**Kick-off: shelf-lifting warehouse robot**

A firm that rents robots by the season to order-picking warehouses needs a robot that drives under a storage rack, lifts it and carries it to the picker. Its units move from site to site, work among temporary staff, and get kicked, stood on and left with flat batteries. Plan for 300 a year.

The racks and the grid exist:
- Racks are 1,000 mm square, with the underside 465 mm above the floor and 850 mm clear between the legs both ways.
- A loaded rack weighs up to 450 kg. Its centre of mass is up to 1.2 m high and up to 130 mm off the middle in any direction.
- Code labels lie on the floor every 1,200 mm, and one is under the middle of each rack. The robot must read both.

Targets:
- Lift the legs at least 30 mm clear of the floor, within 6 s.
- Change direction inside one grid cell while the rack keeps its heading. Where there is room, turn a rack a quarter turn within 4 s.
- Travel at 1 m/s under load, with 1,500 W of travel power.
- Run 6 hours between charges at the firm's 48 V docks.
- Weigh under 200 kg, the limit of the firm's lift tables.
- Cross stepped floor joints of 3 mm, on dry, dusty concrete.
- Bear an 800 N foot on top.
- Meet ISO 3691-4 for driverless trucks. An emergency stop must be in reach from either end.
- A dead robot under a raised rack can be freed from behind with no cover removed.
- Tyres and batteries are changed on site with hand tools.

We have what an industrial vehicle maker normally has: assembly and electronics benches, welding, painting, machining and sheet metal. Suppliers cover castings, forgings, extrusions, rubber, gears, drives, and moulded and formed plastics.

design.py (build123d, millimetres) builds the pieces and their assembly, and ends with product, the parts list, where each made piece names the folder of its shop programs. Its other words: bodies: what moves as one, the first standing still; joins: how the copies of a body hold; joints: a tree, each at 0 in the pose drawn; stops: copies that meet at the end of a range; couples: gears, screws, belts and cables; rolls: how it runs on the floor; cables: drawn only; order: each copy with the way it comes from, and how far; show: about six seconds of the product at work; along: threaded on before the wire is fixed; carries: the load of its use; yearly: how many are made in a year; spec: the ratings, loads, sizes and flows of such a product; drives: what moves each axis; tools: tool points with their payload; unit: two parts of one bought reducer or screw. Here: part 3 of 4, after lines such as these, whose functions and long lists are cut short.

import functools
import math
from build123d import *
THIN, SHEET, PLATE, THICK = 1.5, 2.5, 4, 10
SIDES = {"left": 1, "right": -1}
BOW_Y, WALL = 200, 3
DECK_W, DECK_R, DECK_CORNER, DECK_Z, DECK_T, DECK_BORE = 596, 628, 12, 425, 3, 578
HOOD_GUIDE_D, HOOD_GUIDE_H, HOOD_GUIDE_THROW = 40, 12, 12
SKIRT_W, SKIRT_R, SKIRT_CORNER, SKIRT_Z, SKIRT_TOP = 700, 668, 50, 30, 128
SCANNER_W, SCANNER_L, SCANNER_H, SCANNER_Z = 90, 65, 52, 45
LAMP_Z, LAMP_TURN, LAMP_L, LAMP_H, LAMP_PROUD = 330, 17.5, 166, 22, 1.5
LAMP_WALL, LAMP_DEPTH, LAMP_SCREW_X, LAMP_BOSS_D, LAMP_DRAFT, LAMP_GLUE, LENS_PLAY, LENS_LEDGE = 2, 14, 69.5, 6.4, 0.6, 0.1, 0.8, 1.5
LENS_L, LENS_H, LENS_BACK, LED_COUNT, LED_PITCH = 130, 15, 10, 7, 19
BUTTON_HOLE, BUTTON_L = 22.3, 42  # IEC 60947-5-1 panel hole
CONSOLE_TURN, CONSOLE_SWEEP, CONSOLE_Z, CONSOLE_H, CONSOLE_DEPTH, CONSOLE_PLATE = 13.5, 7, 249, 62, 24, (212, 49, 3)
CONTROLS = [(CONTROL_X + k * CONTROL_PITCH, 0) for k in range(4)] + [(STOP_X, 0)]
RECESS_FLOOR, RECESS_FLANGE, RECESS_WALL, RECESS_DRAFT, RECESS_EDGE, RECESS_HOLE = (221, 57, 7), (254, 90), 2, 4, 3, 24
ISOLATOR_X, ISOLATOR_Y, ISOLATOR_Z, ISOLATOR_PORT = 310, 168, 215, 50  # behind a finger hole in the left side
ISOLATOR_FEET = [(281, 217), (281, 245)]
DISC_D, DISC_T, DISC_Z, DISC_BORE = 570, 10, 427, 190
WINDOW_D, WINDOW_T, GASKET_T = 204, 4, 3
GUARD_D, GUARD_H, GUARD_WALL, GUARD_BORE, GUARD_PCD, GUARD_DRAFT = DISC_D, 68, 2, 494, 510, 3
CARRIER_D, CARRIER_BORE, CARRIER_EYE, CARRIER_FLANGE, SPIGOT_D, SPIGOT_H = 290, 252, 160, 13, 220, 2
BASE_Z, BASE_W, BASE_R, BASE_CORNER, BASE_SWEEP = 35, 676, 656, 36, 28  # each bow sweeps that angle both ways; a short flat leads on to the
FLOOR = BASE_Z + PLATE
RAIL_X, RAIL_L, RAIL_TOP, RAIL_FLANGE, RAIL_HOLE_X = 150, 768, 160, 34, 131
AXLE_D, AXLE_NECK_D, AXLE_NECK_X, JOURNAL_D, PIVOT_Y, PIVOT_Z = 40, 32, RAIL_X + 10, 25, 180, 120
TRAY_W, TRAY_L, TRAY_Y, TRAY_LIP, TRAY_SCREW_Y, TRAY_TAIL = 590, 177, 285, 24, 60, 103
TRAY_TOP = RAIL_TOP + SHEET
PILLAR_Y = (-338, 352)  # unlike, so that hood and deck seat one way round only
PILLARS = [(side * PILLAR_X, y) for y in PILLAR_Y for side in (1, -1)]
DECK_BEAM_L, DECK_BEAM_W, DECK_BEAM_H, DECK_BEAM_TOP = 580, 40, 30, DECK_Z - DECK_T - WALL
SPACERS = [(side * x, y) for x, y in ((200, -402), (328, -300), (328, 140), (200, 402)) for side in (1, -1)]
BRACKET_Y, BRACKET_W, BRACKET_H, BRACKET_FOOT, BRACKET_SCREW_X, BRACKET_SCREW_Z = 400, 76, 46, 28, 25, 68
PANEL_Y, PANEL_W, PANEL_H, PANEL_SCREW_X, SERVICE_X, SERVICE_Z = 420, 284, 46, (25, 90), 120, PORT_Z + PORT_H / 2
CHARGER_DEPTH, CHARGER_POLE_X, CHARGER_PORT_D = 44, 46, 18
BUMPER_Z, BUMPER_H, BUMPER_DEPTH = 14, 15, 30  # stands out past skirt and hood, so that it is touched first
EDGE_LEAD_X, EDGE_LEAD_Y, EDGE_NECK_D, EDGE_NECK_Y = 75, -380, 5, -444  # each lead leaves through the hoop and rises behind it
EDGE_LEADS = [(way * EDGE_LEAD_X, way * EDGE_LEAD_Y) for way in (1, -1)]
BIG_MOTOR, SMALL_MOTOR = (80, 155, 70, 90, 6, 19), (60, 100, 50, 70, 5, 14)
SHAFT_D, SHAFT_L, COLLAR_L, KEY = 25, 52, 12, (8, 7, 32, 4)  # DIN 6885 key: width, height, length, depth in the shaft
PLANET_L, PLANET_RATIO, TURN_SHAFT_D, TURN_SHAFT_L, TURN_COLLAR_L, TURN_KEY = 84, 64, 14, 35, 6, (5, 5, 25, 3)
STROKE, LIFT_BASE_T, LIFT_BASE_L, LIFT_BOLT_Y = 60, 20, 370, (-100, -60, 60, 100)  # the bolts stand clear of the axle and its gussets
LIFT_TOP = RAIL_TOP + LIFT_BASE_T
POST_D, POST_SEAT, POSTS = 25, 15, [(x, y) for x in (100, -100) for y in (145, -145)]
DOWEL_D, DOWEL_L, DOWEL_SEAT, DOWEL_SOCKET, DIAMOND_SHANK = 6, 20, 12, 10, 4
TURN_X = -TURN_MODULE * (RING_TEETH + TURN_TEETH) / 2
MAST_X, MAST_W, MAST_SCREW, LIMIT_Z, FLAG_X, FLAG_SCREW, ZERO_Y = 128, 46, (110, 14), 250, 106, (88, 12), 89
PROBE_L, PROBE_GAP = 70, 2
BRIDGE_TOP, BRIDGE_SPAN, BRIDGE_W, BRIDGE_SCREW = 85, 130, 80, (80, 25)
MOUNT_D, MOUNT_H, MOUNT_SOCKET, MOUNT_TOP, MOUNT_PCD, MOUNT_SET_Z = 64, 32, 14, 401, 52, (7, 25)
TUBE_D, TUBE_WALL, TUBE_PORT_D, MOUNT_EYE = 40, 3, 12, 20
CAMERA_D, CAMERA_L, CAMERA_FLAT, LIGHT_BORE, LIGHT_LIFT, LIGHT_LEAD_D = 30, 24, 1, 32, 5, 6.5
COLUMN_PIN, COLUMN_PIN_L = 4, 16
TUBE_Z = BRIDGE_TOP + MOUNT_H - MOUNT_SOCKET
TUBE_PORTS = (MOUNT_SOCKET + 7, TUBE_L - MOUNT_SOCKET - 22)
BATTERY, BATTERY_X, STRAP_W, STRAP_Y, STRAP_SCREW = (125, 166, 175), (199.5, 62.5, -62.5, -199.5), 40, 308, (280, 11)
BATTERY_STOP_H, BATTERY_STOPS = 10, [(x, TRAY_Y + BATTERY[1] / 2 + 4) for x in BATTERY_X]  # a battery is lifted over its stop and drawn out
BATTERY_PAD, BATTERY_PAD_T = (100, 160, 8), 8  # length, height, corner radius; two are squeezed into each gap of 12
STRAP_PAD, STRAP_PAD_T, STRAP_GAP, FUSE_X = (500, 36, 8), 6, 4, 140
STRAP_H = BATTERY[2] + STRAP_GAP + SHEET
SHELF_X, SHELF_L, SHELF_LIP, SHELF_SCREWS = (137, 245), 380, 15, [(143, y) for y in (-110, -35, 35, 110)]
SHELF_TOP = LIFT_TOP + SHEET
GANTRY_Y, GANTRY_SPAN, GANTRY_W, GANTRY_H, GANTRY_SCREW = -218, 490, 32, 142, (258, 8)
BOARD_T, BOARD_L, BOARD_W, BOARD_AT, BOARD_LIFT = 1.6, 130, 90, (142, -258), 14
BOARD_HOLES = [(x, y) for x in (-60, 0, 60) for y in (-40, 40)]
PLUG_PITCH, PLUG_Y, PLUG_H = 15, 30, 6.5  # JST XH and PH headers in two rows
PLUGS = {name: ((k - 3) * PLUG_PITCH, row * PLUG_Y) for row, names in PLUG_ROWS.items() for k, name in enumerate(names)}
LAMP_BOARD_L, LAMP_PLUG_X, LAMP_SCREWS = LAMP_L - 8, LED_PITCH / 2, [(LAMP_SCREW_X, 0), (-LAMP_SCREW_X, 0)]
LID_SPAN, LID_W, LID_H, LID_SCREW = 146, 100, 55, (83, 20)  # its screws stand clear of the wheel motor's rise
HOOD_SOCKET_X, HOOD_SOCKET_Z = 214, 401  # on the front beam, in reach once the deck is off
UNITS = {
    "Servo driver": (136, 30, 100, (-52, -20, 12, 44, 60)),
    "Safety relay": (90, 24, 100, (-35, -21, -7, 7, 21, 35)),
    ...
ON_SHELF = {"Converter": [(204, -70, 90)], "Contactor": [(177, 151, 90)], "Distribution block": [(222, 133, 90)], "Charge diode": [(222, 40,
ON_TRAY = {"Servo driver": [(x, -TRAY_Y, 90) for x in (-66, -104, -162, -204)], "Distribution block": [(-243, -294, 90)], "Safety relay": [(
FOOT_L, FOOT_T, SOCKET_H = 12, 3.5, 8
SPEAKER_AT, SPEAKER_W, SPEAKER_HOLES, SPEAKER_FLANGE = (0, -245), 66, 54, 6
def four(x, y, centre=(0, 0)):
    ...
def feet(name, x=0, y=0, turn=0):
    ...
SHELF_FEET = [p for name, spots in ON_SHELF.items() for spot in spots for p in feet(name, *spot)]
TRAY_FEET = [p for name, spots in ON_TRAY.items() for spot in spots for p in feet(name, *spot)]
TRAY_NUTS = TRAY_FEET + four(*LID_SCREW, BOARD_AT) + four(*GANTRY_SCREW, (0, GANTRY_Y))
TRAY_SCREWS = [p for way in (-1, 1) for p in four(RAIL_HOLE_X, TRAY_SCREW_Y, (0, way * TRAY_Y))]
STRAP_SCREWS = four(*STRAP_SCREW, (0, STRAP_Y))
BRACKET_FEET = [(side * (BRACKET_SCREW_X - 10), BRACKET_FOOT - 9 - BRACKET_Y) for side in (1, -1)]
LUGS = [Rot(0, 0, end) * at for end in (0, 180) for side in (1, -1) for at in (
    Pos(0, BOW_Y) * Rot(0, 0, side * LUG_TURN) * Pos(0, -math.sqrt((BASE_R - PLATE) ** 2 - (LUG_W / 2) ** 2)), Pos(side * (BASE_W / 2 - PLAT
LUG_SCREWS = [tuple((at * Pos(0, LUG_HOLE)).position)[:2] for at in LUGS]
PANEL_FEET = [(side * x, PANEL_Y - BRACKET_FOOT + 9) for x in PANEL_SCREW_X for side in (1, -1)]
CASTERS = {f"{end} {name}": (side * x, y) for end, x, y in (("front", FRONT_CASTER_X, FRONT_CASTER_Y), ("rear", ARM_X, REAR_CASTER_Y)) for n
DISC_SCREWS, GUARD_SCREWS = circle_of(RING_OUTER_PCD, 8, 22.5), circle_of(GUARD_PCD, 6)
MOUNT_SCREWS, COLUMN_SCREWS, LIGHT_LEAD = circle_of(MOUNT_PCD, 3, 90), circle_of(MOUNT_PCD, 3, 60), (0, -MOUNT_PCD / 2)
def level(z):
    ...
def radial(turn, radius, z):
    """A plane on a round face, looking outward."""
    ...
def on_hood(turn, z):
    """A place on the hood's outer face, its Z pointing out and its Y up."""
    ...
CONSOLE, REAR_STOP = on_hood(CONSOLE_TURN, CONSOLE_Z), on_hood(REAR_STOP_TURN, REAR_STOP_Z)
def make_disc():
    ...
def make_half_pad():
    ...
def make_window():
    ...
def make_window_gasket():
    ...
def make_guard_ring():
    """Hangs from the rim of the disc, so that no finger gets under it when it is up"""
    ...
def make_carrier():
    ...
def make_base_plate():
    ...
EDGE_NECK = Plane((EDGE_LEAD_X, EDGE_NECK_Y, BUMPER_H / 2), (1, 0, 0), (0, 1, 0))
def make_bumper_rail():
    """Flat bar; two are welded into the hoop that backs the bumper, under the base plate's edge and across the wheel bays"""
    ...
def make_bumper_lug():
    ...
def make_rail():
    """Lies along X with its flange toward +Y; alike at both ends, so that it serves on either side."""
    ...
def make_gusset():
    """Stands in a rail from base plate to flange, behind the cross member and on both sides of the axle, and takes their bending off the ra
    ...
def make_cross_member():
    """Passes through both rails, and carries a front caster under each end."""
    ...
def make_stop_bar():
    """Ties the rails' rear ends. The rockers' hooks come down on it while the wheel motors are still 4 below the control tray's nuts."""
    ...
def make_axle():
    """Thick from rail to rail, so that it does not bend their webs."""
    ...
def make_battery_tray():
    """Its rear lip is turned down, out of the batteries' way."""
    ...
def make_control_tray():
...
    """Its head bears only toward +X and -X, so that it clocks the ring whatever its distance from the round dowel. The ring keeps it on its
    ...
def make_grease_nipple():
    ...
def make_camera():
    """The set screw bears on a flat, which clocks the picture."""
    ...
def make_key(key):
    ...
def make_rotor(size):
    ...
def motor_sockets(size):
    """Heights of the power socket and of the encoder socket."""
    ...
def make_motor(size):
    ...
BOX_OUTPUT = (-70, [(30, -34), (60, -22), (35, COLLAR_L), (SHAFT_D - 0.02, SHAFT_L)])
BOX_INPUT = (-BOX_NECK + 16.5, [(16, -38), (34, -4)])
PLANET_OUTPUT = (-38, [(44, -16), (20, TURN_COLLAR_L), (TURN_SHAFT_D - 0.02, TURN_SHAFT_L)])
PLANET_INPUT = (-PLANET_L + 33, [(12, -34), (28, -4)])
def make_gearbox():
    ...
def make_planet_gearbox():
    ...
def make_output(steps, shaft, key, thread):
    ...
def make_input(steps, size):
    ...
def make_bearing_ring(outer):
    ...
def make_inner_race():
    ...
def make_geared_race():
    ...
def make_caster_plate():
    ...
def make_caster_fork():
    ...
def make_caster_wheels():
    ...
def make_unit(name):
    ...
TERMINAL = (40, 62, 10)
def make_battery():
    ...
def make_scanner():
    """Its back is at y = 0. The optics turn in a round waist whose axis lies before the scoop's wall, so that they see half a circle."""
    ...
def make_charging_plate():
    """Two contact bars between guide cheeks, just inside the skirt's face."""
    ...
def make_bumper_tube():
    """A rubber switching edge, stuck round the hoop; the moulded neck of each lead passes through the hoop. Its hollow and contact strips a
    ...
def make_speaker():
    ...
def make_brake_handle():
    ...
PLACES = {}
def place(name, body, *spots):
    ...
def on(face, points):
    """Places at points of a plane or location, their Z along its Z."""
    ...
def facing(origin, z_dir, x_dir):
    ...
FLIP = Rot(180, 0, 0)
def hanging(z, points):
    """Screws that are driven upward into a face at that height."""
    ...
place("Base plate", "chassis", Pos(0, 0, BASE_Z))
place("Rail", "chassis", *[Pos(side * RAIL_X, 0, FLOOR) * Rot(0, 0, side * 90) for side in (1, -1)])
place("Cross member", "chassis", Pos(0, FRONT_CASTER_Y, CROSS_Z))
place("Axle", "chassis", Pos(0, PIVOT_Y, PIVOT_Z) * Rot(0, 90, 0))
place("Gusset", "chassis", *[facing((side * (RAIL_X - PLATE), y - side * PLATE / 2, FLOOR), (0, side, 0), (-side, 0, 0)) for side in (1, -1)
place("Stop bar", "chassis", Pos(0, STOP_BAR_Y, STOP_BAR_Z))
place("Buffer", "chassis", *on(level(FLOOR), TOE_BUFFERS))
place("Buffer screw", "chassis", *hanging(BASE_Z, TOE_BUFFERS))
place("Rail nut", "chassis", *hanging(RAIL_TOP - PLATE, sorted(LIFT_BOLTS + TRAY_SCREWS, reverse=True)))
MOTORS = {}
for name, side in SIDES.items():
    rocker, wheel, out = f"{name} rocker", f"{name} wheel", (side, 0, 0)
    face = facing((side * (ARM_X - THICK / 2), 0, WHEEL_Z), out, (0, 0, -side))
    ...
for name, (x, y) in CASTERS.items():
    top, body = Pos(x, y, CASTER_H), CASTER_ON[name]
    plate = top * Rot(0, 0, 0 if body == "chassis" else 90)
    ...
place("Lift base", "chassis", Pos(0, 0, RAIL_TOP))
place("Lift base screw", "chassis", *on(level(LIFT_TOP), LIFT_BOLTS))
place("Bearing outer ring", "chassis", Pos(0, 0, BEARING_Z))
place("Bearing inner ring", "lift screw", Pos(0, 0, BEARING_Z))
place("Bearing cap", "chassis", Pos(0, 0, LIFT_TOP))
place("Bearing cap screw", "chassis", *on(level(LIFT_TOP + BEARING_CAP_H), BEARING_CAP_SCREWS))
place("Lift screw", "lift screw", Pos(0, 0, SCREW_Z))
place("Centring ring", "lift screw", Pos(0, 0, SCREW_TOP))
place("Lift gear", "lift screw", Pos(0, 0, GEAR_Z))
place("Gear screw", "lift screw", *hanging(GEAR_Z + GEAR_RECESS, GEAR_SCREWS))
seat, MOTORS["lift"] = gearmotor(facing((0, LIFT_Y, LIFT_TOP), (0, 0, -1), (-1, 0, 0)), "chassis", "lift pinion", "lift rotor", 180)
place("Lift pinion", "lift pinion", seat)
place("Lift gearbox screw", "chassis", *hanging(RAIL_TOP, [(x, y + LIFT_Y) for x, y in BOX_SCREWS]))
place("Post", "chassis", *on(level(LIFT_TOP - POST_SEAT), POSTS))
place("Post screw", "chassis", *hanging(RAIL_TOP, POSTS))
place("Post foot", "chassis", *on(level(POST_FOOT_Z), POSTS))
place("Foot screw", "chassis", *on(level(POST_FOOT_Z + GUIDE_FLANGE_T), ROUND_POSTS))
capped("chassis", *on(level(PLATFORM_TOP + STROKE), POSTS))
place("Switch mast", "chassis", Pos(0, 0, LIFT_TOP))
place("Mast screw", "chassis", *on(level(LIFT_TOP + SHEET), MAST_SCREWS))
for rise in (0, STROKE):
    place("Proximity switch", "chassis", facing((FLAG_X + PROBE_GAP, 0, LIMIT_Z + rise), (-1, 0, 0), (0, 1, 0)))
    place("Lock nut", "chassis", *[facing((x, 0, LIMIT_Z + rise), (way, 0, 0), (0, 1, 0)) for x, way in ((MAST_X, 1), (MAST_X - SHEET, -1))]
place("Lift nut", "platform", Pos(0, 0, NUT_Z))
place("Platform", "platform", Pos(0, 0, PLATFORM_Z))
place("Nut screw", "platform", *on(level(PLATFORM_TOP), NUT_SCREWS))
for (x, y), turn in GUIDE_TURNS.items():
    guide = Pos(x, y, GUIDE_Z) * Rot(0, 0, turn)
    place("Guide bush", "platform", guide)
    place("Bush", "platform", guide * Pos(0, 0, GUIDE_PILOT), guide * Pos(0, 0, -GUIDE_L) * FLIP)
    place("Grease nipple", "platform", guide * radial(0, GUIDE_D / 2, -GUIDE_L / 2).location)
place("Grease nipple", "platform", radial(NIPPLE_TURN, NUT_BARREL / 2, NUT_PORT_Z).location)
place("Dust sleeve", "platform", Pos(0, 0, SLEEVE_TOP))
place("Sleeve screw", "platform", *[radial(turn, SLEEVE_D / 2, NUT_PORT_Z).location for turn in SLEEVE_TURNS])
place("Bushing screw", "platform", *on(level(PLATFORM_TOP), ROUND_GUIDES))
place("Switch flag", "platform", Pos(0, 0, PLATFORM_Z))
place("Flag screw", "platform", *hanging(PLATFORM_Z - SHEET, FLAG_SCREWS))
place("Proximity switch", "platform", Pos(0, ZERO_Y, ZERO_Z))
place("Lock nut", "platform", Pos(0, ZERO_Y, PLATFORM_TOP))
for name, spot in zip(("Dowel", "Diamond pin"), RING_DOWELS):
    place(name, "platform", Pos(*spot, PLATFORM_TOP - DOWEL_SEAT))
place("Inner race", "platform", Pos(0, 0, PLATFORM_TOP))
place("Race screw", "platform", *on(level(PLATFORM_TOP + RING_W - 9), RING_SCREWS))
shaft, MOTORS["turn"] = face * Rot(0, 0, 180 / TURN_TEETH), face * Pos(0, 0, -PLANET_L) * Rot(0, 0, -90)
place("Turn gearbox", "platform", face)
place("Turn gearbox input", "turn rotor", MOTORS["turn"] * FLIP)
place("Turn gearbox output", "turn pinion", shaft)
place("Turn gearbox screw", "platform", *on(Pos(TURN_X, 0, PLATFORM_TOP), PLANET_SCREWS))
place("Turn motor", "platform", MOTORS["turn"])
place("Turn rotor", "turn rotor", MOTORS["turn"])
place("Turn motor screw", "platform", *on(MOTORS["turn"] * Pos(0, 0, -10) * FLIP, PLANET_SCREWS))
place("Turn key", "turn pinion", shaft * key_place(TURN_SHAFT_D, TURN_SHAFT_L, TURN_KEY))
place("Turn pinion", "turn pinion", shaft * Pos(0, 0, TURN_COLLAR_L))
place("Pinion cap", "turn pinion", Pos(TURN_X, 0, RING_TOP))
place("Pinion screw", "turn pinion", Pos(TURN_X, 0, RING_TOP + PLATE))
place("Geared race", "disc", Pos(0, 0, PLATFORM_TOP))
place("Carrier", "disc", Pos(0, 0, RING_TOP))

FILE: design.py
place("Zero mark", "disc", *hanging(DISC_Z - CARRIER_FLANGE, [(0, ZERO_Y)]))
place("Window", "disc", Pos(0, 0, DISC_Z - WINDOW_T))
place("Window gasket", "disc", Pos(0, 0, DISC_Z))
place("Disc", "disc", Pos(0, 0, DISC_Z))
place("Disc screw", "disc", *on(level(DISC_Z + DISC_T), DISC_SCREWS))
place("Half pad", "disc", *[Pos(0, 0, DISC_Z + DISC_T) * Rot(0, 0, turn) for turn in (0, 180)])
place("Guard ring", "disc", Pos(0, 0, DISC_Z))
place("Guard ring screw", "disc", *hanging(DISC_Z - GUARD_WALL, GUARD_SCREWS))

place("Camera bridge", "chassis", Pos(0, 0, FLOOR))
place("Bridge screw", "chassis", *on(level(FLOOR + SHEET), four(*BRIDGE_SCREW)))
place("Column screw", "chassis", *hanging(BRIDGE_TOP - SHEET, COLUMN_SCREWS))
place("Camera tube", "chassis", Pos(0, 0, TUBE_Z))
place("Grommet", "chassis", *[facing((0, way * TUBE_D / 2, TUBE_Z + z), (0, way, 0), (1, 0, 0)) for z in TUBE_PORTS for way in (1, -1)])

for mount, under, screw in ((Pos(0, 0, BRIDGE_TOP) * FLIP, SHEET, "Lower light screw"), (Pos(0, 0, MOUNT_TOP), 0, "Upper light screw")):
    place("Camera mount", "chassis", mount)
    place("Lead sleeve", "chassis", mount * Pos(*LIGHT_LEAD))
    place("Camera", "chassis", mount * Pos(0, 0, -MOUNT_SOCKET))
    place("Set screw", "chassis", *[mount * facing((d / 2 + 12, 0, -z), (1, 0, 0), (0, 1, 0)) for d, z in zip((CAMERA_D - 2 * CAMERA_FLAT, TUBE_D), MOUNT_SET_Z)])
    place("Column pin", "chassis", mount * radial(180, MOUNT_D / 2 - COLUMN_PIN_L, -MOUNT_SET_Z[1]).location)
    place("Light spacer", "chassis", *on(mount * Pos(0, 0, under), MOUNT_SCREWS))
    place("Light ring", "chassis", mount * Pos(0, 0, under + LIGHT_LIFT))
    place(screw, "chassis", *on(mount * Pos(0, 0, under + LIGHT_LIFT + BOARD_T), MOUNT_SCREWS))

place("Bracket foot screw", "chassis", *on(level(FLOOR + SHEET), BRACKET_FEET + PANEL_FEET))
for name, holder, turn, y in (("Scanner", "End bracket", 0, BRACKET_Y), ("Charging plate", "Service panel", 180, PANEL_Y)):
    back = Rot(0, 0, turn) * Pos(0, -y, 0)
    place(holder, "chassis", back * Pos(0, 0, FLOOR))
    place(name, "chassis", back)
    place("Bracket screw", "chassis", *[back * Pos(side * BRACKET_SCREW_X, SHEET, BRACKET_SCREW_Z) * Rot(-90, 0, 0) for side in (1, -1)])
    place("Bumper rail", "chassis", Rot(0, 0, turn) * Pos(0, 0, BUMPER_Z))
place("Bumper tube", "chassis", Pos(0, 0, BUMPER_Z))
place("Bumper lug", "chassis", *[Pos(0, 0, BASE_Z - PLATE) * at for at in LUGS])
place("Bumper screw", "chassis", *hanging(BASE_Z - PLATE, LUG_SCREWS))
place("Grommet", "chassis", *on(level(FLOOR), EDGE_LEADS))
SERVICE = [facing((side * SERVICE_X, PANEL_Y, SERVICE_Z), (0, 1, 0), (1, 0, 0)) for side in (1, -1)]
place("Service socket", "chassis", SERVICE[0])
place("Brake handle", "chassis", SERVICE[1])
place("Speaker", "chassis", Pos(*SPEAKER_AT, FLOOR))
place("Speaker screw", "chassis", *on(level(FLOOR + SPEAKER_FLANGE), four(SPEAKER_HOLES / 2, SPEAKER_HOLES / 2, SPEAKER_AT)))
place("Power shelf", "chassis", Pos(0, 0, LIFT_TOP))
place("Shelf screw", "chassis", *on(level(SHELF_TOP), SHELF_SCREWS))
place("Shelf nut", "chassis", *hanging(LIFT_TOP, SHELF_FEET))
for units, z in ((ON_SHELF, SHELF_TOP), (ON_TRAY, TRAY_TOP)):
    for name, spots in units.items():
        place(name, "chassis", *[Pos(x, y, z) * Rot(0, 0, turn) for x, y, turn in spots])
place("Switchgear screw", "chassis", *on(level(SHELF_TOP + FOOT_T), SHELF_FEET))
place("Control tray", "chassis", Pos(0, -TRAY_Y, RAIL_TOP))
place("Tray nut", "chassis", *hanging(RAIL_TOP, TRAY_NUTS))
place("Battery tray", "chassis", Pos(0, TRAY_Y, RAIL_TOP))
place("Tray screw", "chassis", *on(level(TRAY_TOP), TRAY_SCREWS))
place("Cable gantry", "chassis", Pos(0, GANTRY_Y, TRAY_TOP))
place("Gantry screw", "chassis", *on(level(TRAY_TOP + PLATE), four(*GANTRY_SCREW, (0, GANTRY_Y))))
place("Driver screw", "chassis", *on(level(TRAY_TOP + FOOT_T), TRAY_FEET))
place("Stand-off", "chassis", *on(Pos(*BOARD_AT, RAIL_TOP), BOARD_HOLES))
place("Main board", "chassis", Pos(*BOARD_AT, RAIL_TOP + BOARD_LIFT))
place("Board screw", "chassis", *on(Pos(*BOARD_AT, RAIL_TOP + BOARD_LIFT + BOARD_T), BOARD_HOLES))
place("Board lid", "chassis", Pos(*BOARD_AT, TRAY_TOP))
place("Lid screw", "chassis", *on(level(TRAY_TOP + SHEET), four(*LID_SCREW, BOARD_AT)))
place("Lid nut", "chassis", *hanging(TRAY_TOP + LID_H - SHEET, feet("Computer", *BOARD_AT)))
place("Computer", "chassis", Pos(*BOARD_AT, TRAY_TOP + LID_H))
place("Computer screw", "chassis", *on(level(TRAY_TOP + LID_H + FOOT_T), feet("Computer", *BOARD_AT)))
place("Battery stop", "chassis", *on(level(RAIL_TOP), BATTERY_STOPS))
place("Battery", "chassis", *[Pos(x, TRAY_Y, TRAY_TOP) for x in BATTERY_X])
place("Battery pad", "chassis", *[facing((math.copysign(RAIL_HOLE_X, x) - way * BATTERY_PAD_T, TRAY_Y, TRAY_TOP + BATTERY_PAD[1] / 2), (way, 0, 0), (0, 1, 0))
                                  for x, way in zip(BATTERY_X, (-1, 1, -1, 1))])
STRAP_TOP, FUSE_FEET = TRAY_TOP + STRAP_H, feet("Fuse holder", FUSE_X, STRAP_Y)
place("Strap pad", "chassis", Pos(0, STRAP_Y, STRAP_TOP - SHEET - STRAP_PAD_T))
place("Strap nut", "chassis", *hanging(RAIL_TOP, STRAP_SCREWS))
place("Fuse holder", "chassis", Pos(FUSE_X, STRAP_Y, STRAP_TOP))
place("Fuse nut", "chassis", *hanging(STRAP_TOP - SHEET, FUSE_FEET))
place("Fuse screw", "chassis", *on(level(STRAP_TOP + FOOT_T), FUSE_FEET))
place("Battery strap", "chassis", Pos(0, STRAP_Y, TRAY_TOP))
place("Strap screw", "chassis", *on(level(TRAY_TOP + SHEET), STRAP_SCREWS))

place("Pillar", "chassis", *on(level(TRAY_TOP), PILLARS))
place("Pillar screw", "chassis", *hanging(RAIL_TOP, PILLARS))
place("Deck beam", "chassis", *[Pos(0, y, DECK_BEAM_TOP) for y in PILLAR_Y])
leg = facing((HOOD_SOCKET_X, PILLAR_Y[0] + DECK_BEAM_W / 2, HOOD_SOCKET_Z), (0, 1, 0), (1, 0, 0))
place("Hood socket", "chassis", leg)
place("Socket nut", "chassis", *on(leg * Pos(0, 0, -SHEET) * FLIP, feet("Hood socket")))
place("Socket screw", "chassis", *on(leg * Pos(0, 0, FOOT_T), feet("Hood socket")))
place("Skirt spacer", "chassis", *on(level(FLOOR), SPACERS))
place("Spacer screw", "chassis", *hanging(BASE_Z, SPACERS))
place("Skirt", "chassis", Pos())
place("Skirt front", "chassis", Pos())
for x, y in SPACERS:  # at the sides the short throw faces the hood, at the ends the long one
    turn = math.degrees(math.atan2(0, x) if abs(x) > abs(y) else math.atan2(-y - math.copysign(BOW_Y, y), -x))
    place("Hood guide", "chassis", Pos(x, y, SKIRT_TOP) * Rot(0, 0, turn) * Pos(-HOOD_GUIDE_THROW, 0, 0))
place("Skirt screw", "chassis", *on(level(SKIRT_TOP + HOOD_GUIDE_H), SPACERS))
place("Hood", "chassis", Pos())
place("Deck", "chassis", Pos(0, 0, DECK_Z - DECK_T))
place("Deck screw", "chassis", *on(level(DECK_Z), PILLARS))
LAMPS = [on_hood(side * LAMP_TURN, LAMP_Z) for side in (1, -1)]
for lamp in LAMPS:
    place("Lamp housing", "chassis", lamp * Rot(-90, 0, 0))
    place("Lamp lens", "chassis", lamp * Rot(-90, 0, 0) * Pos(0, 0, -LENS_H / 2))
    place("Lamp board", "chassis", lamp * Pos(0, 0, -LAMP_DEPTH - BOARD_T))
    place("Lamp screw", "chassis", *on(lamp * Pos(0, 0, -LAMP_DEPTH - BOARD_T) * FLIP, LAMP_SCREWS))
place("Panel recess", "chassis", CONSOLE)
place("Control panel", "chassis", CONSOLE * Pos(0, 0, -CONSOLE_DEPTH))
SWITCHES = on(CONSOLE * Pos(0, 0, THIN - CONSOLE_DEPTH), CONTROLS)
for name, at in zip(("Push button", "Push button", "Push button", "Release switch", "Stop button"), SWITCHES):
    place(name, "chassis", at)
place("Stop button", "chassis", REAR_STOP)
place("Ring nut", "chassis", *[at * Pos(0, 0, -THIN - RECESS_WALL) for at in SWITCHES], REAR_STOP * Pos(0, 0, -WALL - 0.15), *[at * Pos(0, 0, -SHEET) for at in SERVICE])
panel = facing((ISOLATOR_X, ISOLATOR_Y, ISOLATOR_Z), (1, 0, 0), (0, 1, 0))
place("Isolator bracket", "chassis", Pos(0, 0, TRAY_TOP))
place("Isolator nut", "chassis", *hanging(RAIL_TOP, ISOLATOR_FEET))
place("Isolator screw", "chassis", *on(level(TRAY_TOP + SHEET), ISOLATOR_FEET))
place("Isolator knob", "chassis", panel)
place("Isolator", "chassis", panel * Pos(0, 0, -SHEET))

SCREWS = {
    "Cap screw": ("ISO10642", 8, 20), "Motor screw": ("ISO4762", 6, 20), "Gearbox screw": ("ISO4762", 8, 25), "Wheel screw": ("ISO4762", 6, 25),
    "Wheel guard screw": ("ISO7380", 5, 10), "Caster screw": ("ISO4762", 8, 16), "Lift base screw": ("ISO4762", 6, 30), "Bearing cap screw": ("ISO4762", 5, 25),
    "Gear screw": ("ISO4762", 5, 30), "Lift gearbox screw": ("ISO4762", 8, 35), "Post screw": ("ISO4762", 8, 20), "Mast screw": ("ISO4762", 5, 12),
    "Nut screw": ("ISO4762", 6, 25), "Bushing screw": ("ISO4762", 5, 25), "Flag screw": ("ISO4762", 5, 12), "Race screw": ("ISO4762", 8, 30),
    "Turn gearbox screw": ("ISO7380", 5, 20), "Turn motor screw": ("ISO4762", 5, 20), "Pinion screw": ("ISO10642", 5, 16), "Zero mark": ("ISO4762", 8, 8),
    "Disc screw": ("ISO10642", 8, 70), "Guard ring screw": ("ISO7380", 4, 10), "Bridge screw": ("ISO4762", 4, 8), "Set screw": ("ISO4026", 5, 12),
    "Lower light screw": ("ISO4762", 3, 16), "Upper light screw": ("ISO4762", 3, 12), "Bracket foot screw": ("ISO4762", 4, 8), "Bracket screw": ("ISO4762", 5, 12),
    "Speaker screw": ("ISO4762", 4, 10), "Switchgear screw": ("ISO4762", 4, 8), "Tray screw": ("ISO4762", 6, 12), "Driver screw": ("ISO4762", 4, 8),
    "Board screw": ("ISO4762", 3, 6), "Lid screw": ("ISO4762", 4, 8), "Computer screw": ("ISO4762", 4, 8), "Strap screw": ("ISO4762", 5, 8),
    "Pillar screw": ("ISO4762", 5, 12), "Spacer screw": ("ISO7380", 5, 16), "Skirt screw": ("ISO7380", 5, 25), "Deck screw": ("ISO7380", 5, 16),
    "Foot screw": ("ISO4762", 5, 20), "Shelf screw": ("ISO4762", 5, 12), "Gantry screw": ("ISO4762", 4, 10), "Fuse screw": ("ISO4762", 4, 8),
    "Buffer screw": ("ISO7380", 4, 8), "Column screw": ("ISO7380", 4, 10), "Lamp screw": ("TAPPING", 2.9, 9.5),
    "Sleeve screw": ("ISO7380", 4, 6), "Isolator screw": ("ISO4762", 5, 8), "Socket screw": ("ISO4762", 4, 8), "Bumper screw": ("ISO4762", 4, 8),
}
# Self-clinching nuts: their thread, and the sheet that they are pressed into
NUTS = {"Rail nut": (6, "Rail"), "Tray nut": (4, "Control tray"), "Shelf nut": (4, "Power shelf"), "Lid nut": (4, "Board lid"), "Fuse nut": (4, "Battery strap"),
        "Strap nut": (5, "Battery tray"), "Isolator nut": (5, "Battery tray"), "Socket nut": (4, "Deck beam")}


def copies(name, piece=None):
    return [at * (piece or make_screw(*SCREWS[name])) for _, at in PLACES[name]]


def named(name, body=None):
    """The copies of a piece by name: all, or those on one body."""
    return [f"{name}-{k}" for k, (on_body, _) in enumerate(PLACES[name], 1) if body in (None, on_body)]


# Order of assembly

ABOVE, BELOW, AHEAD, ASTERN = (0, 0, 1), (0, 0, -1), (0, -1, 0), (0, 1, 0)
GUIDES = range(1, len(POSTS) + 1)


def where(copy):
    name, number = copy.rsplit("-", 1)
    return PLACES[name][int(number) - 1][1]


def direction(at, local=(0, 0, 1)):
    return tuple(round(v, 4) for v in (at * Pos(*local)).position - at.position)


def put(what, way=None, travel=60):
    step = {"put": [what] if isinstance(what, str) else list(what)}
    return step | {"from": list(way), "travel": travel} if way else step


def fit(what, travel=None, local=(0, 0, 1)):
    """Copies that come in along their own axis, one step for each direction; a screw travels its length."""
    steps = {}
    for copy in [what] if isinstance(what, str) else what:
        steps.setdefault(direction(where(copy), local), []).append(copy)
    return [put(group, way, travel or SCREWS[group[0].rsplit("-", 1)[0]][2] + 2) for way, group in steps.items()]


def group(name, *steps):
    return {"group": name, "steps": [s for step in steps for s in (step if isinstance(step, list) else [step])]}


def standing(units, z):
    return [copy for name in units for copy in named(name) if abs(where(copy).position.Z - z) < 0.01]


def cap_on(body, numbers=slice(None)):
    return fit(named("End cap", body)[numbers], 10) + fit(named("Cap screw", body)[numbers])


def gearmotor_steps(k):
    return [put([f"Gearbox-{k}", f"Gearbox input-{k}", f"Gearbox output-{k}"]),
            put([f"Servo motor-{k}", f"Servo rotor-{k}"], direction(where(f"Servo motor-{k}"), BELOW), 40),
            *fit(named("Motor screw")[4 * k - 4:4 * k]), *fit(f"Key-{k}", 10, (1, 0, 0))]


def rocker_steps(k, name):
    rocker, wheel, out = f"{name} rocker", f"{name} wheel", (SIDES[name], 0, 0)
    return [group(f"{name} gearmotor", gearmotor_steps(k)),
            group(f"{name} tyre", put(f"Wheel-{k}"), put(f"Tread-{k}") | {"in_place": "poured"}),
            group(f"{name} drive", put(f"Rocker arm-{k}"), put(named("Pivot boss", rocker), out, 60), put(named("Caster pad", rocker), BELOW, 20), fit(named("Bush", rocker), 25),
                  put(f"@{name} gearmotor", (-SIDES[name], 0, 0), 60), fit(named("Gearbox screw", rocker)),
                  put(f"Wheel guard-{k}", out, 20), fit(named("Wheel guard screw", rocker)), put(f"Hub-{k}", out, 50), cap_on(wheel),
                  put(f"@{name} tyre", out, 60), fit(named("Wheel screw", wheel))),
            put(f"@{name} drive", out, 180), *cap_on("chassis", slice(k - 1, k))]


def caster_steps(k):
    return [put([f"Caster plate-{k}", f"Caster fork-{k}", f"Caster wheels-{k}"], BELOW, 100), *fit(named("Caster screw")[4 * k - 4:4 * k])]


def guide_group(k):
    return group(f"guide {k}", put(f"Guide bush-{k}"), fit(named("Bush", "platform")[2 * k - 2:2 * k], 25), fit(f"Grease nipple-{k}", 10))


def battery_steps(k):
    return [group(f"battery {k}", put(f"Battery-{k}"), fit(f"Battery pad-{k}", 10)), put(f"@battery {k}") | {"path": [[0, 0, BATTERY_STOP_H], [0, 200, 0]]}]


def camera_head(k):
    three = slice(3 * k - 3, 3 * k)
    return [*fit(f"Column pin-{k}", 20), *fit(f"Lead sleeve-{k}", 40), *fit(f"Camera-{k}", 40), *fit(named("Set screw")[2 * k - 2:2 * k]), *fit(named("Light spacer")[three], 10), *fit(f"Light ring-{k}", 25),
            *fit(named(("Lower light screw", "Upper light screw")[k - 1]))]


def order_of_assembly():
    return [
        put("Base plate-1"),
        *[group(f"{name} rail", put(f"Rail-{k}"), fit([nut for nut in named("Rail nut") if where(nut).position.X * SIDES[name] > 0], 5)) for k, name in enumerate(SIDES, 1)],
        group("ladder", put("@left rail"), put(["Cross member-1", "Axle-1"], (-1, 0, 0), 160), put("@right rail", (-1, 0, 0), 160),
              put(named("Gusset"), BELOW, 125), put("Stop bar-1", ASTERN, 15), put(named("Caster pad", "chassis"), BELOW, 20)),
        put("@ladder", ABOVE, 20), *fit(named("Buffer"), 12), *fit(named("Buffer screw")), *fit(named("Grommet")[4:], 10),
        *rocker_steps(1, "left"), *rocker_steps(2, "right"),
        *[step for k in range(1, len(CASTERS) + 1) for step in caster_steps(k)],
        group("camera column", put("Camera bridge-1"), put("Camera mount-1", ABOVE, 20), fit(named("Column screw")), put("Camera tube-1", ABOVE, 20), put("Camera mount-2", ABOVE, 20),
              fit(named("Grommet")[:4], 10), camera_head(1), camera_head(2)),
        put("@camera column", ABOVE, 100), *fit(named("Bridge screw")),
        group("service panel", put("Service panel-1"), fit(["Service socket-1", "Brake handle-1"], BUTTON_L + 5), fit(named("Ring nut")[6:], BUTTON_L + 5, BELOW)),
        put("End bracket-1", ABOVE), put("@service panel", ASTERN), *fit(named("Bracket foot screw")),
        put("Scanner-1", AHEAD, 80), put("Charging plate-1", ASTERN, 80), *fit(named("Bracket screw")),
        put("Speaker-1", ABOVE), *fit(named("Speaker screw")), put(named("Skirt spacer"), ABOVE), *fit(named("Spacer screw")),
        group("bumper", put("Bumper rail-1"), put("Bumper rail-2", ASTERN, 20), put(named("Bumper lug"), ABOVE, 10), put("Bumper tube-1") | {"in_place": "wound"}),
        put("@bumper", BELOW, 40), *fit(named("Bumper screw")),
        group("controls", put("Control tray-1"), fit(named("Tray nut"), 5), put(named("Stand-off"), BELOW, 16), put(named("Pillar")[:2], ABOVE, 20), fit(named("Pillar screw")[:2])),
        group("battery shelf", put("Battery tray-1"), fit(named("Strap nut") + named("Isolator nut"), 5), put(named("Battery stop"), BELOW, 12),
              put(named("Pillar")[2:], ABOVE, 20), fit(named("Pillar screw")[2:])),
        group("isolator", put("Isolator bracket-1"), fit("Isolator knob-1", 20), fit("Isolator-1", 20, BELOW)),
        put("@controls", ABOVE), put("@battery shelf", ABOVE), *fit(named("Tray screw")), put("@isolator", ABOVE), *fit(named("Isolator screw")),
        put(standing(ON_TRAY, TRAY_TOP), ABOVE), *fit(named("Driver screw")), put("Main board-1", ABOVE), *fit(named("Board screw")),
        group("lid", put("Board lid-1"), fit(named("Lid nut"), 5)), put("@lid", ABOVE), *fit(named("Lid screw")), put("Computer-1", ABOVE), *fit(named("Computer screw")),
        group("lift gearmotor", gearmotor_steps(3)),
        group("ball screw", put(["Lift screw-1", "Lift nut-1"]), put("Centring ring-1", ABOVE, 15), put("Dust sleeve-1", BELOW, 170), fit(named("Sleeve screw")), fit(named("Grease nipple")[-1], 15)),
        group("lift", put("Lift base-1"), put(["Bearing outer ring-1", "Bearing inner ring-1"], ABOVE, 30), put("Bearing cap-1", ABOVE, 15), fit(named("Bearing cap screw")),
              put("@lift gearmotor", ABOVE, 60), fit(named("Lift gearbox screw")), put("@ball screw", ABOVE, 120),
              put("Lift gear-1", BELOW, 40), fit(named("Gear screw")), put("Lift pinion-1", BELOW, 50), cap_on("lift pinion"),
              put(named("Post"), ABOVE, 20), fit(named("Post screw")), put(named("Post foot"), ABOVE, 240), fit(named("Foot screw")), put("Switch mast-1", ABOVE), fit(named("Mast screw"))),
        put("@lift", ABOVE, 300), *fit(named("Lift base screw")),
        group("switchgear", put("Power shelf-1"), fit(named("Shelf nut"), 5), put(standing(ON_SHELF, SHELF_TOP), ABOVE), fit(named("Switchgear screw"))),
        put("@switchgear", ABOVE, 160), *fit(named("Shelf screw")),
        *fit(named("Proximity switch", "chassis"), 25, BELOW), *fit(named("Lock nut", "chassis"), 55),
        put("Cable gantry-1", ABOVE, 160), *fit(named("Gantry screw")),
        group("turn drive", put(["Turn gearbox-1", "Turn gearbox input-1", "Turn gearbox output-1"]), put(["Turn motor-1", "Turn rotor-1"], BELOW, 35),
              fit(named("Turn motor screw")), fit("Turn key-1", 10, (1, 0, 0))),
        # The guides go onto their posts first, and the platform is screwed to them where they stand
        *[step for k in GUIDES for step in (guide_group(k), put(f"@guide {k}", ABOVE, 200))],
        group("turntable", put("Platform-1"), put("Switch flag-1", BELOW, 20), fit(named("Flag screw")),
              put("@turn drive", BELOW, 45), fit(named("Turn gearbox screw")), put(["Dowel-1", "Diamond pin-1"], ABOVE, 15), put(["Inner race-1", "Geared race-1"], ABOVE, 20),
              fit(named("Race screw")), put("Turn pinion-1", ABOVE, 45), put("Pinion cap-1", ABOVE, 10), fit("Pinion screw-1"),
              put(named("Proximity switch", "platform"), ABOVE, 20), put(named("Lock nut", "platform"), ABOVE, 65)),
        put("@turntable", ABOVE, 260), *fit(named("Nut screw")), *fit(named("Bushing screw")), *cap_on("chassis", slice(2, None)),
        group("carrier", put("Carrier-1"), fit("Zero mark-1"), put("Window-1", ABOVE, 10), put("Window gasket-1", ABOVE, 10)), put("@carrier", ABOVE),
        group("disc", put("Disc-1"), put("Guard ring-1", BELOW, 10), fit(named("Guard ring screw")), put(named("Half pad"), ABOVE, 10)),
        put("@disc", ABOVE, 80), *fit(named("Disc screw")),
        group("socket beam", put("Deck beam-1"), fit(named("Socket nut"), 5), fit("Hood socket-1", 10), fit(named("Socket screw"))),
        put("@socket beam", ABOVE, 20), put("Deck beam-2", ABOVE, 20),
        # What wears comes last: batteries and skirt go in with everything else in place, and the wheels lie open behind the skirt
        *[step for k in range(1, len(BATTERY_X) + 1) for step in battery_steps(k)],
        group("strap", put("Battery strap-1"), fit(named("Fuse nut"), 5), put("Strap pad-1", BELOW, 190), put("Fuse holder-1", ABOVE, 10), fit(named("Fuse screw"))),
        put("@strap", ABOVE, 280), *fit(named("Strap screw")),
        put("Skirt front-1", AHEAD, 140), put("Skirt-1", ASTERN, 820),
        put(named("Hood guide")[:2] + named("Hood guide")[6:], ABOVE, 320), put(named("Hood guide")[2:6:2], (1, 0, 0), 80), put(named("Hood guide")[3:6:2], (-1, 0, 0), 80), *fit(named("Skirt screw")),
        group("panel", put("Panel recess-1"), fit("Control panel-1", CONSOLE_DEPTH), fit([*named("Push button"), "Release switch-1", "Stop button-1"], BUTTON_L + CONSOLE_DEPTH),
              fit(named("Ring nut")[:5], BUTTON_L + 5, BELOW)),
        group("hood", put("Hood-1"), fit(named("Lamp housing"), 20, AHEAD), fit(named("Lamp lens"), 20, AHEAD), fit(named("Lamp board"), 15, BELOW), fit(named("Lamp screw")),
              put("@panel", direction(CONSOLE, BELOW), 40), fit("Stop button-2", BUTTON_L + 5), fit("Ring nut-6", BUTTON_L + 5, BELOW)),
        put("@hood", ABOVE, 320), put("Deck-1", ABOVE, 25), *fit(named("Deck screw")),
    ]


# Harness. A terminal is a place whose Z points out along its cable

RED, DARK, ORANGE, GREEN, GREY = "red rubber", "black rubber", "orange rubber", "green rubber", "grey rubber"
LANE_Z, BOARD_LANE_Z = 115, 200
GANTRY_TOP, GANTRY_LANES = TRAY_TOP + GANTRY_H, [GANTRY_Y + dy for dy in (12, 4, -5, -13)]
RISER_Y = -(LIFT_BASE_L / 2 + TRAY_Y - TRAY_L / 2) / 2  # the gap between the lift base and the control tray


def terminal(copy, at, out=ABOVE):
    return where(copy) * Plane(at, z_dir=out).location


def socket(copy, number, pole=0):
    _, _, height, sockets = UNITS[copy.rsplit("-", 1)[0]]
    return terminal(copy, (sockets[number], 4 * pole, height + SOCKET_H))


def plug(name):
    return terminal("Main board-1", (*PLUGS[name], BOARD_T + PLUG_H))


def post(battery, side, out=ABOVE):
    reach = TERMINAL[2] / 2 if out == ABOVE else 8
    return terminal(f"Battery-{battery}", Vector(side * TERMINAL[0], TERMINAL[1], BATTERY[2] + TERMINAL[2] / 2) + Vector(out) * reach, out)


def hood_feed(number):
    """Under the hood's socket, where the chassis's cable enters."""
    _, width, height, sockets = UNITS["Hood socket"]
    return terminal("Hood socket-1", (sockets[number], width / 2, height / 2), (0, 1, 0))


def motor_socket(name, size, number):
    return MOTORS[name] * Plane((size[0] / 2 + 12, 0, motor_sockets(size)[number]), z_dir=(1, 0, 0)).location


def under(button, along=0):
    return terminal(button, (0, -11, 10 - BUTTON_L + along), (0, -1, 0))


def to(x=None, y=None, z=None):
    """The next corner of a cable."""
    return x, y, z


def cable(d, finish, start, *steps, end, bend=None, body="chassis", carried=0, hanging=0):
    """A cable with rounded corners. It leaves start along its Z as far as the first step, a length, and turns into end from the last one.
    A cable from a moving body is carried by it round its first corners, and hangs free round the next ones."""
    line, out = [start.position], Vector(direction(end))
    for step in steps:
        here = line[-1]
        line.append(Vector(*(old if new is None else new for old, new in zip(here, step))) if isinstance(step, tuple) else here + Vector(direction(start)) * step)
    corner = end.position + out * (line[-1] - end.position).dot(out)
    line += [corner] * ((corner - line[-1]).length > 0.5) + [end.position]
    ways = [(b - a).normalized() for a, b in zip(line, line[1:])]
    marks = [(body, line[0], ways[0])]
    for k, (p, before, after) in enumerate(zip(line[1:], ways, ways[1:]), 1):
        reach = (bend or 3.1 * d) * math.tan(math.radians(before.get_angle(after)) / 2)
        marks += [(body if k <= carried + 1 else "chassis", p - before * reach, before)] * (not carried + 1 < k <= carried + hanging)
        marks += [(body if k <= carried else "chassis", p + after * reach, after)] * (not carried < k < carried + hanging)
    marks.append(("chassis", line[-1], ways[-1]))
    marks = [m for m, before in zip(marks, [None, *marks]) if not before or (m[1] - before[1]).length > 0.5]
    return {"d": d, "finish": finish, "through": [[on_body, [round(v, 2) for v in p], [round(v, 3) for v in way]] for on_body, p, way in marks]}


def power_cables():
    first, second, diode, guard = "Distribution block-1", "Distribution block-2", "Charge diode-1", "Battery guard-1"
    plus_y, minus_y = GANTRY_LANES[:2]
    isolator = lambda side: terminal("Isolator-1", (14 * side, 22, -30), (0, 1, 0))
    over_axle = (to(y=PIVOT_Y + 66), to(z=PIVOT_Z + AXLE_D / 2 + 9), to(y=-RISER_Y))
    charging = lambda side, z: (terminal("Charging plate-1", (-CHARGER_POLE_X * side, 0, SERVICE_Z), (0, 1, 0)), *over_axle, to(z=z), to(x=146), to(y=98))
    service = lambda side: terminal("Service socket-1", (5 * side, 0, -BUTTON_L), BELOW)
    return [
        *[cable(7, DARK, post(k, -1, (-1, 0, 0)), end=post(k + 1, 1, (1, 0, 0))) for k in (1, 2, 3)],
        cable(7, RED, post(1, 1), 23, to(y=270), to(x=215, z=410), end=socket("Fuse holder-1", 1)),
        cable(7, RED, socket("Fuse holder-1", 0), 22, to(292, 215), to(*tuple(isolator(1).position)[:2], 300), end=isolator(1)),
        cable(7, RED, isolator(-1), 24, end=socket(first, 5, -1)),
        cable(7, DARK, post(4, -1), 23, to(y=-RISER_Y), to(z=275), to(x=160), end=socket(first, 5, 1)),
        cable(7, RED, socket(first, 4, 1), 27, end=socket("Contactor-1", 2)),
        cable(7, RED, socket("Contactor-1", 1), GANTRY_TOP + 3.5 - socket("Contactor-1", 1).position.Z, to(214, 100), to(y=plus_y), to(x=-247), end=socket(second, 5, 1)),
        cable(7, DARK, socket(first, 4, -1), GANTRY_TOP + 3.5 - socket(first, 4).position.Z, to(y=minus_y), to(x=-239), end=socket(second, 5, -1)),
        cable(6, DARK, socket(first, 1), 42, to(x=228, y=-100), end=socket(guard, 2)),
        cable(6, DARK, socket(guard, 1), 74, to(x=196, y=-100), end=socket("Converter-1", 3)),
        cable(7, RED, *charging(1, 251), end=socket(diode, 0)),
        cable(7, RED, socket(first, 0, -1), 23, end=socket(diode, 2)),
        cable(2, DARK, socket(diode, 1), 14, to(x=240), to(y=140), end=socket(first, 3, -1)),
        cable(7, DARK, *charging(-1, 261), end=socket(first, 0, 1)),
        cable(7, DARK, service(-1), 20, to(70, 300), *over_axle, to(z=200), to(y=176, z=240), to(z=294), to(x=140), to(165, 118), end=socket(first, 2)),
        cable(4.5, DARK, service(1), 45, to(90, 290), *over_axle, to(z=236), to(x=137), to(y=80), to(150, 40, 274), to(y=-50), end=socket("Converter-1", 2)),
        *[cable(8, DARK, socket(second, k - 1), 130 - 11 * k, end=socket(f"Servo driver-{k}", 0)) for k in (1, 2, 3, 4)],
        cable(5, DARK, socket("Converter-1", 0), 33, to(160, RISER_Y), to(x=92), to(z=BOARD_LANE_Z), end=plug("supply")),
        cable(4.5, DARK, socket("Converter-1", 1), 48, to(212, -160), to(y=-225), to(x=150), to(x=110, z=287), end=socket("Servo driver-1", 4, -1)),
        *[cable(4.5, DARK, socket(f"Servo driver-{k}", 4, 1), 15, end=socket(f"Servo driver-{k + 1}", 4, -1)) for k in (1, 2, 3)],
    ]

def motor_cables():
    """Power, then encoder. Those of the wheels hang in a U for the rockers' swing, those of the turning motor in an S for the stroke."""
    cables = []
    for number, (d, finish) in enumerate(((8, ORANGE), (5, GREEN))):
        driver = lambda k: socket(f"Servo driver-{k}", 2 - number)
        for k, name, height, leave in ((1, "left", GANTRY_TOP + d / 2, 40 * number - 20), (4, "right", 322 + 14 * number, -244)):
            cables.append(cable(d, finish, motor_socket(name, BIG_MOTOR, number), 45 + 14 * number, to(y=-135), to(z=235), to(y=GANTRY_LANES[2 + number]), to(z=height), to(x=leave),
                                end=driver(k), body=f"{name} rocker", carried=1, hanging=2))
        cables.append(cable(d, finish, motor_socket("lift", BIG_MOTOR, number), 55 + 10 * number, end=driver(2)))
        cables.append(cable(d - 1, finish, motor_socket("turn", SMALL_MOTOR, number), 70 + 30 * number, to(x=TURN_X - 18 * number, z=320 + 14 * number), end=driver(3), body="platform", hanging=2))
    return cables


def signal_cables():
    relay, computer, hood = "Safety relay-1", "Computer-1", "Hood socket-1"
    port_z, upper_port_z = (TUBE_Z + z for z in TUBE_PORTS)
    rise = lambda x, z=BOARD_LANE_Z: (to(x, -80, LANE_Z), to(y=RISER_Y), to(z=z))
    probe = lambda k: terminal(f"Proximity switch-{k}", (0, 0, -PROBE_L), BELOW)
    edge = lambda k: Rot(0, 0, 180 * (k - 1)) * where("Bumper tube-1") * EDGE_NECK.location
    row = ["Stop button-1", "Release switch-1", *named("Push button")[::-1]]
    lamp = lambda k: terminal(f"Lamp board-{k}", (LAMP_PLUG_X, 0, -6), BELOW)
    return [
        *[cable(4, GREY, socket(f"Servo driver-{k}", 3, 1), 14, end=socket(f"Servo driver-{k + 1}", 3, -1)) for k in (1, 2, 3)],
        cable(4, GREY, plug("drivers"), 22, to(y=-320), to(z=284), end=socket("Servo driver-1", 3, -1)),
        cable(4, GREY, socket(relay, 0), 23, to(40, -310), to(20, GANTRY_Y), to(x=-180), end=socket("Servo driver-4", 3, 1)),
        cable(3.5, GREY, plug("safety relay"), 22, to(y=-320), to(z=284), end=socket(relay, 2)),
        cable(4, GREY, socket("Contactor-1", 0), 46, to(168, 60), to(y=-150), to(186, -215, 295), end=socket(relay, 3)),
        cable(4, GREY, terminal("Scanner-1", (20, -10, SCANNER_Z + SCANNER_H)), 205, to(100, -345), end=socket(relay, 1)),
        # The hood's four leads lie along its wall, round the beams' ends, and come off with it, unplugged at the socket
        cable(4, GREY, socket(hood, 0), 38, to(x=316), to(324, -200, LAMP_Z), to(y=360), to(250, 405), to(z=280), end=under("Stop button-2")),
        cable(5, GREY, socket(hood, 1), 30, to(x=318), to(y=-300, z=340), to(y=-345), to(z=205), to(300, -380), end=under(row[0], -5)),
        *[cable(4, GREY, under(switch, 5), 16, end=under(after, -5)) for switch, after in zip(row, row[1:])],
        cable(4, GREY, lamp(1), 20, to(300, -350), to(y=-315), to(y=-282, z=370), to(z=HOOD_SOCKET_Z), end=socket(hood, 3)),
        cable(4, GREY, lamp(2), 20, to(z=360), to(x=200), to(309, -355), to(y=-300), to(y=-274, z=HOOD_SOCKET_Z), end=socket(hood, 2)),
        cable(4, GREY, hood_feed(0), 40, to(224, -345, 315), end=socket(relay, 4)),
        cable(4, GREY, hood_feed(1), 56, to(187, -324, 318), to(z=BOARD_LANE_Z), end=plug("panel")),
        cable(4, GREY, hood_feed(2), 70, to(127, -322), to(z=BOARD_LANE_Z), end=plug("right lamp")),
        cable(4, GREY, hood_feed(3), 82, to(142, -324), to(z=BOARD_LANE_Z), end=plug("left lamp")),
        cable(3, GREY, edge(1), to(y=EDGE_LEAD_Y), to(z=284), to(110, -354), to(x=215), end=socket(relay, 5, -1)),
        cable(3, GREY, edge(2), to(y=-EDGE_LEAD_Y), to(z=FLOOR + 11), to(-115, 300), to(y=-330), to(84, -360), to(y=EDGE_LEAD_Y - 4), to(z=294), to(116, -357), to(x=232), end=socket(relay, 5, 1)),
        cable(3, GREY, socket("Battery guard-1", 0), 14, to(142, RISER_Y + 14), to(y=RISER_Y, z=BOARD_LANE_Z), end=plug("pack")),
        cable(4, GREY, plug("computer"), 22, to(y=-320), to(z=280), end=socket(computer, 1)),
        cable(4, GREY, socket("Radio-1", 0), 76, end=socket(computer, 3)),
        cable(3, GREY, terminal("Speaker-1", (0, 0, 32)), 18, to(50, -382), to(z=274), end=socket(computer, 2)),
        cable(4, GREY, terminal("Scanner-1", (38, -10, SCANNER_Z + SCANNER_H)), 103, to(97, -330), end=plug("scanner")),
        cable(3.5, GREY, probe(1), 12, to(y=RISER_Y), to(z=BOARD_LANE_Z), end=plug("lower limit")),
        cable(3.5, GREY, probe(2), 24, to(y=RISER_Y), to(z=BOARD_LANE_Z), end=plug("upper limit")),
        cable(3.5, GREY, probe(3), 120, to(145, 40), to(z=285), to(157, -170), to(y=RISER_Y + 8, z=250), to(z=BOARD_LANE_Z), end=plug("zero"), body="platform", hanging=2),
        *[cable(3, DARK, terminal(f"Camera-{k}", (2 * pole, 0, 0), BELOW), run, to(y=-45), *rise(x, 275), end=socket(computer, 0, pole))
          for k, run, x, pole in ((1, port_z - BRIDGE_TOP - MOUNT_SOCKET, 52, -1), (2, MOUNT_TOP - MOUNT_SOCKET - port_z, 57, 1))],
        cable(2, GREY, terminal("Light ring-1", (*LIGHT_LEAD, 0), BELOW), 46, to(104, 50), *rise(104), end=plug("lower light")),
        cable(2, GREY, terminal("Light ring-2", (*LIGHT_LEAD, 0), BELOW), MOUNT_TOP + LIGHT_LIFT - upper_port_z, to(y=9), to(z=port_z), to(y=60), to(x=110), *rise(110), end=plug("upper light")),
    ]


def brake_cables():
    """Pull cables from the handle to both wheel motors; each hangs free from the rail's window to the floor, for the rocker's swing."""
    lever = lambda name: MOTORS[name] * Plane((-BIG_MOTOR[0] / 2, 0, motor_sockets(BIG_MOTOR)[1]), z_dir=(-1, 0, 0)).location
    handle = lambda side: terminal("Brake handle-1", (5 * side, 0, -BUTTON_L), BELOW)
    return [cable(5, DARK, lever(name), 62, to(y=-150, z=FLOOR + 20), to(y=130), to(handle(side).position.X, 290 - 30 * (side < 0)), to(y=345, z=SERVICE_Z), end=handle(side),
                  bend=40, body=f"{name} rocker", hanging=2) for name, side in SIDES.items()]


def harness():
    return power_cables() + motor_cables() + signal_cables() + brake_cables()


if __name__ == "__main__":
    assembly = Compound(children=[
        *copies("Base plate", make_base_plate()),  # Base plate
        *copies("Rail", make_rail()),  # Rail
        *copies("Cross member", make_cross_member()),  # Cross member
        *copies("Axle", make_axle()),  # Axle
        *copies("Gusset", make_gusset()),  # Gusset
        *copies("Stop bar", make_stop_bar()),  # Stop bar
        *copies("Buffer", make_buffer()),  # Buffer
        *copies("Buffer screw"),  # Buffer screw
        *copies("Rail nut", make_clinch_nut(6)),  # Rail nut
        *copies("Gearbox", make_gearbox()),  # Gearbox
        *copies("Gearbox input", make_input(BOX_INPUT, BIG_MOTOR)),  # Gearbox input
        *copies("Gearbox output", make_output(BOX_OUTPUT, SHAFT_D, KEY, 8)),  # Gearbox output
        *copies("Key", make_key(KEY)),  # Key
        *copies("Servo motor", make_motor(BIG_MOTOR)),  # Servo motor
        *copies("Servo rotor", make_rotor(BIG_MOTOR)),  # Servo rotor
        *copies("Motor screw"),  # Motor screw
        *copies("End cap", make_end_cap()),  # End cap
        *copies("Cap screw"),  # Cap screw
        *copies("Rocker arm", make_rocker_arm()),  # Rocker arm
        *copies("Pivot boss", make_pivot_boss()),  # Pivot boss
        *copies("Bush", make_bush()),  # Bush
        *copies("Gearbox screw"),  # Gearbox screw
        *copies("Hub", make_hub()),  # Hub
        *copies("Wheel", make_wheel()),  # Wheel
        *copies("Tread", make_tread()),  # Tread
        *copies("Wheel screw"),  # Wheel screw
        *copies("Wheel guard", make_wheel_guard()),  # Wheel guard
        *copies("Wheel guard screw"),  # Wheel guard screw
        *copies("Caster pad", make_caster_pad()),  # Caster pad
        *copies("Caster plate", make_caster_plate()),  # Caster plate
        *copies("Caster screw"),  # Caster screw
        *copies("Caster fork", make_caster_fork()),  # Caster fork
        *copies("Caster wheels", make_caster_wheels()),  # Caster wheels
        *copies("Lift base", make_lift_base()),  # Lift base
        *copies("Lift base screw"),  # Lift base screw
        *copies("Bearing outer ring", make_bearing_ring(True)),  # Bearing outer ring
        *copies("Bearing inner ring", make_bearing_ring(False)),  # Bearing inner ring
        *copies("Bearing cap", make_bearing_cap()),  # Bearing cap
        *copies("Bearing cap screw"),  # Bearing cap screw
        *copies("Lift screw", make_lift_screw()),  # Lift screw
        *copies("Centring ring", make_centring_ring()),  # Centring ring
        *copies("Lift gear", make_lift_gear()),  # Lift gear
        *copies("Gear screw"),  # Gear screw
        *copies("Lift pinion", make_lift_pinion()),  # Lift pinion
        *copies("Lift gearbox screw"),  # Lift gearbox screw
        *copies("Post", make_post()),  # Post
        *copies("Post screw"),  # Post screw
        *copies("Post foot", make_post_foot()),  # Post foot
        *copies("Foot screw"),  # Foot screw
        *copies("Switch mast", make_switch_mast()),  # Switch mast
        *copies("Mast screw"),  # Mast screw
        *copies("Proximity switch", make_round(-PROBE_L, [(12, 0)])),  # Proximity switch
        *copies("Lock nut", make_nut(12, 18, 6)),  # Lock nut
        *copies("Lift nut", make_lift_nut()),  # Lift nut
        *copies("Platform", make_platform()),  # Platform
        *copies("Nut screw"),  # Nut screw
        *copies("Guide bush", make_guide_bush()),  # Guide bush
        *copies("Grease nipple", make_grease_nipple()),  # Grease nipple
        *copies("Dust sleeve", make_dust_sleeve()),  # Dust sleeve
        *copies("Sleeve screw"),  # Sleeve screw
        *copies("Bushing screw"),  # Bushing screw
        *copies("Switch flag", make_switch_flag()),  # Switch flag
        *copies("Flag screw"),  # Flag screw
        *copies("Dowel", make_round(0, [(DOWEL_D, DOWEL_L)], edge=0.6)),  # Dowel
        *copies("Diamond pin", make_diamond_pin()),  # Diamond pin
        *copies("Inner race", make_inner_race()),  # Inner race
        *copies("Race screw"),  # Race screw
        *copies("Turn gearbox", make_planet_gearbox()),  # Turn gearbox
        *copies("Turn gearbox input", make_input(PLANET_INPUT, SMALL_MOTOR)),  # Turn gearbox input
        *copies("Turn gearbox output", make_output(PLANET_OUTPUT, TURN_SHAFT_D, TURN_KEY, 5)),  # Turn gearbox output
        *copies("Turn gearbox screw"),  # Turn gearbox screw
        *copies("Turn motor", make_motor(SMALL_MOTOR)),  # Turn motor
        *copies("Turn rotor", make_rotor(SMALL_MOTOR)),  # Turn rotor
        *copies("Turn motor screw"),  # Turn motor screw
        *copies("Turn key", make_key(TURN_KEY)),  # Turn key
        *copies("Turn pinion", make_turn_pinion()),  # Turn pinion
        *copies("Pinion cap", make_pinion_cap()),  # Pinion cap
        *copies("Pinion screw"),  # Pinion screw
        *copies("Geared race", make_geared_race()),  # Geared race
        *copies("Carrier", make_carrier()),  # Carrier
        *copies("Zero mark"),  # Zero mark
        *copies("Window", make_window()),  # Window
        *copies("Window gasket", make_window_gasket()),  # Window gasket
        *copies("Disc", make_disc()),  # Disc
        *copies("Disc screw"),  # Disc screw
        *copies("Half pad", make_half_pad()),  # Half pad
        *copies("Guard ring", make_guard_ring()),  # Guard ring
        *copies("Guard ring screw"),  # Guard ring screw
        *copies("Camera bridge", make_camera_bridge()),  # Camera bridge
        *copies("Bridge screw"),  # Bridge screw
        *copies("Column screw"),  # Column screw
        *copies("Camera tube", make_camera_tube()),  # Camera tube
        *copies("Grommet", make_round(-TUBE_WALL - 2, [(TUBE_PORT_D + 0.3, 0), (TUBE_PORT_D + 3, 1)], [(TUBE_PORT_D - 2, 1)], edge=0.2)),  # Grommet
        *copies("Camera mount", make_camera_mount()),  # Camera mount
        *copies("Lead sleeve", make_round(-MOUNT_H, [(LIGHT_LEAD_D + 0.2, SHEET)], [(LIGHT_LEAD_D - 2, SHEET)], edge=0.2)),  # Lead sleeve
        *copies("Camera", make_camera()),  # Camera
        *copies("Set screw"),  # Set screw
        *copies("Column pin", make_round(0, [(COLUMN_PIN, COLUMN_PIN_L)], edge=0.4)),  # Column pin
        *copies("Light spacer", make_round(0, [(6, LIGHT_LIFT)], [(3.2, LIGHT_LIFT)])),  # Light spacer
        *copies("Light ring", make_light_ring()),  # Light ring
        *copies("Lower light screw"),  # Lower light screw
        *copies("Upper light screw"),  # Upper light screw
        *copies("Bracket foot screw"),  # Bracket foot screw
        *copies("End bracket", make_end_bracket()),  # End bracket
        *copies("Scanner", make_scanner()),  # Scanner
        *copies("Bracket screw"),  # Bracket screw
        *copies("Bumper rail", make_bumper_rail()),  # Bumper rail
        *copies("Bumper lug", make_bumper_lug()),  # Bumper lug
        *copies("Bumper screw"),  # Bumper screw
        *copies("Bumper tube", make_bumper_tube()),  # Bumper tube
        *copies("Charging plate", make_charging_plate()),  # Charging plate
        *copies("Service panel", make_service_panel()),  # Service panel
        *copies("Service socket", make_round(-BUTTON_L, [(22, 0), (30, 4), (27, 24)])),  # Service socket
        *copies("Brake handle", make_brake_handle()),  # Brake handle
        *copies("Speaker", make_speaker()),  # Speaker
        *copies("Speaker screw"),  # Speaker screw
        *copies("Power shelf", make_power_shelf()),  # Power shelf
        *copies("Shelf screw"),  # Shelf screw
        *copies("Shelf nut", make_clinch_nut(4)),  # Shelf nut
        *copies("Converter", make_unit("Converter")),  # Converter
        *copies("Contactor", make_unit("Contactor")),  # Contactor
        *copies("Distribution block", make_unit("Distribution block")),  # Distribution block
        *copies("Charge diode", make_unit("Charge diode")),  # Charge diode
        *copies("Battery guard", make_unit("Battery guard")),  # Battery guard
        *copies("Servo driver", make_unit("Servo driver")),  # Servo driver
        *copies("Safety relay", make_unit("Safety relay")),  # Safety relay
        *copies("Radio", make_unit("Radio")),  # Radio
        *copies("Switchgear screw"),  # Switchgear screw
        *copies("Control tray", make_control_tray()),  # Control tray
        *copies("Tray nut", make_clinch_nut(4)),  # Tray nut
        *copies("Battery tray", make_battery_tray()),  # Battery tray
        *copies("Tray screw"),  # Tray screw
        *copies("Cable gantry", make_cable_gantry()),  # Cable gantry
        *copies("Gantry screw"),  # Gantry screw
        *copies("Driver screw"),  # Driver screw
        *copies("Stand-off", make_stand_off(3, BOARD_LIFT)),  # Stand-off
        *copies("Main board", make_main_board()),  # Main board
        *copies("Board screw"),  # Board screw
        *copies("Board lid", make_board_lid()),  # Board lid
        *copies("Lid screw"),  # Lid screw
        *copies("Lid nut", make_clinch_nut(4)),  # Lid nut
        *copies("Computer", make_unit("Computer")),  # Computer
        *copies("Computer screw"),  # Computer screw
        *copies("Battery stop", make_stand_off(5, BATTERY_STOP_H)),  # Battery stop
        *copies("Battery", make_battery()),  # Battery
        *copies("Battery pad", make_battery_pad()),  # Battery pad
        *copies("Strap pad", make_strap_pad()),  # Strap pad
        *copies("Strap nut", make_clinch_nut(5)),  # Strap nut
        *copies("Fuse holder", make_unit("Fuse holder")),  # Fuse holder
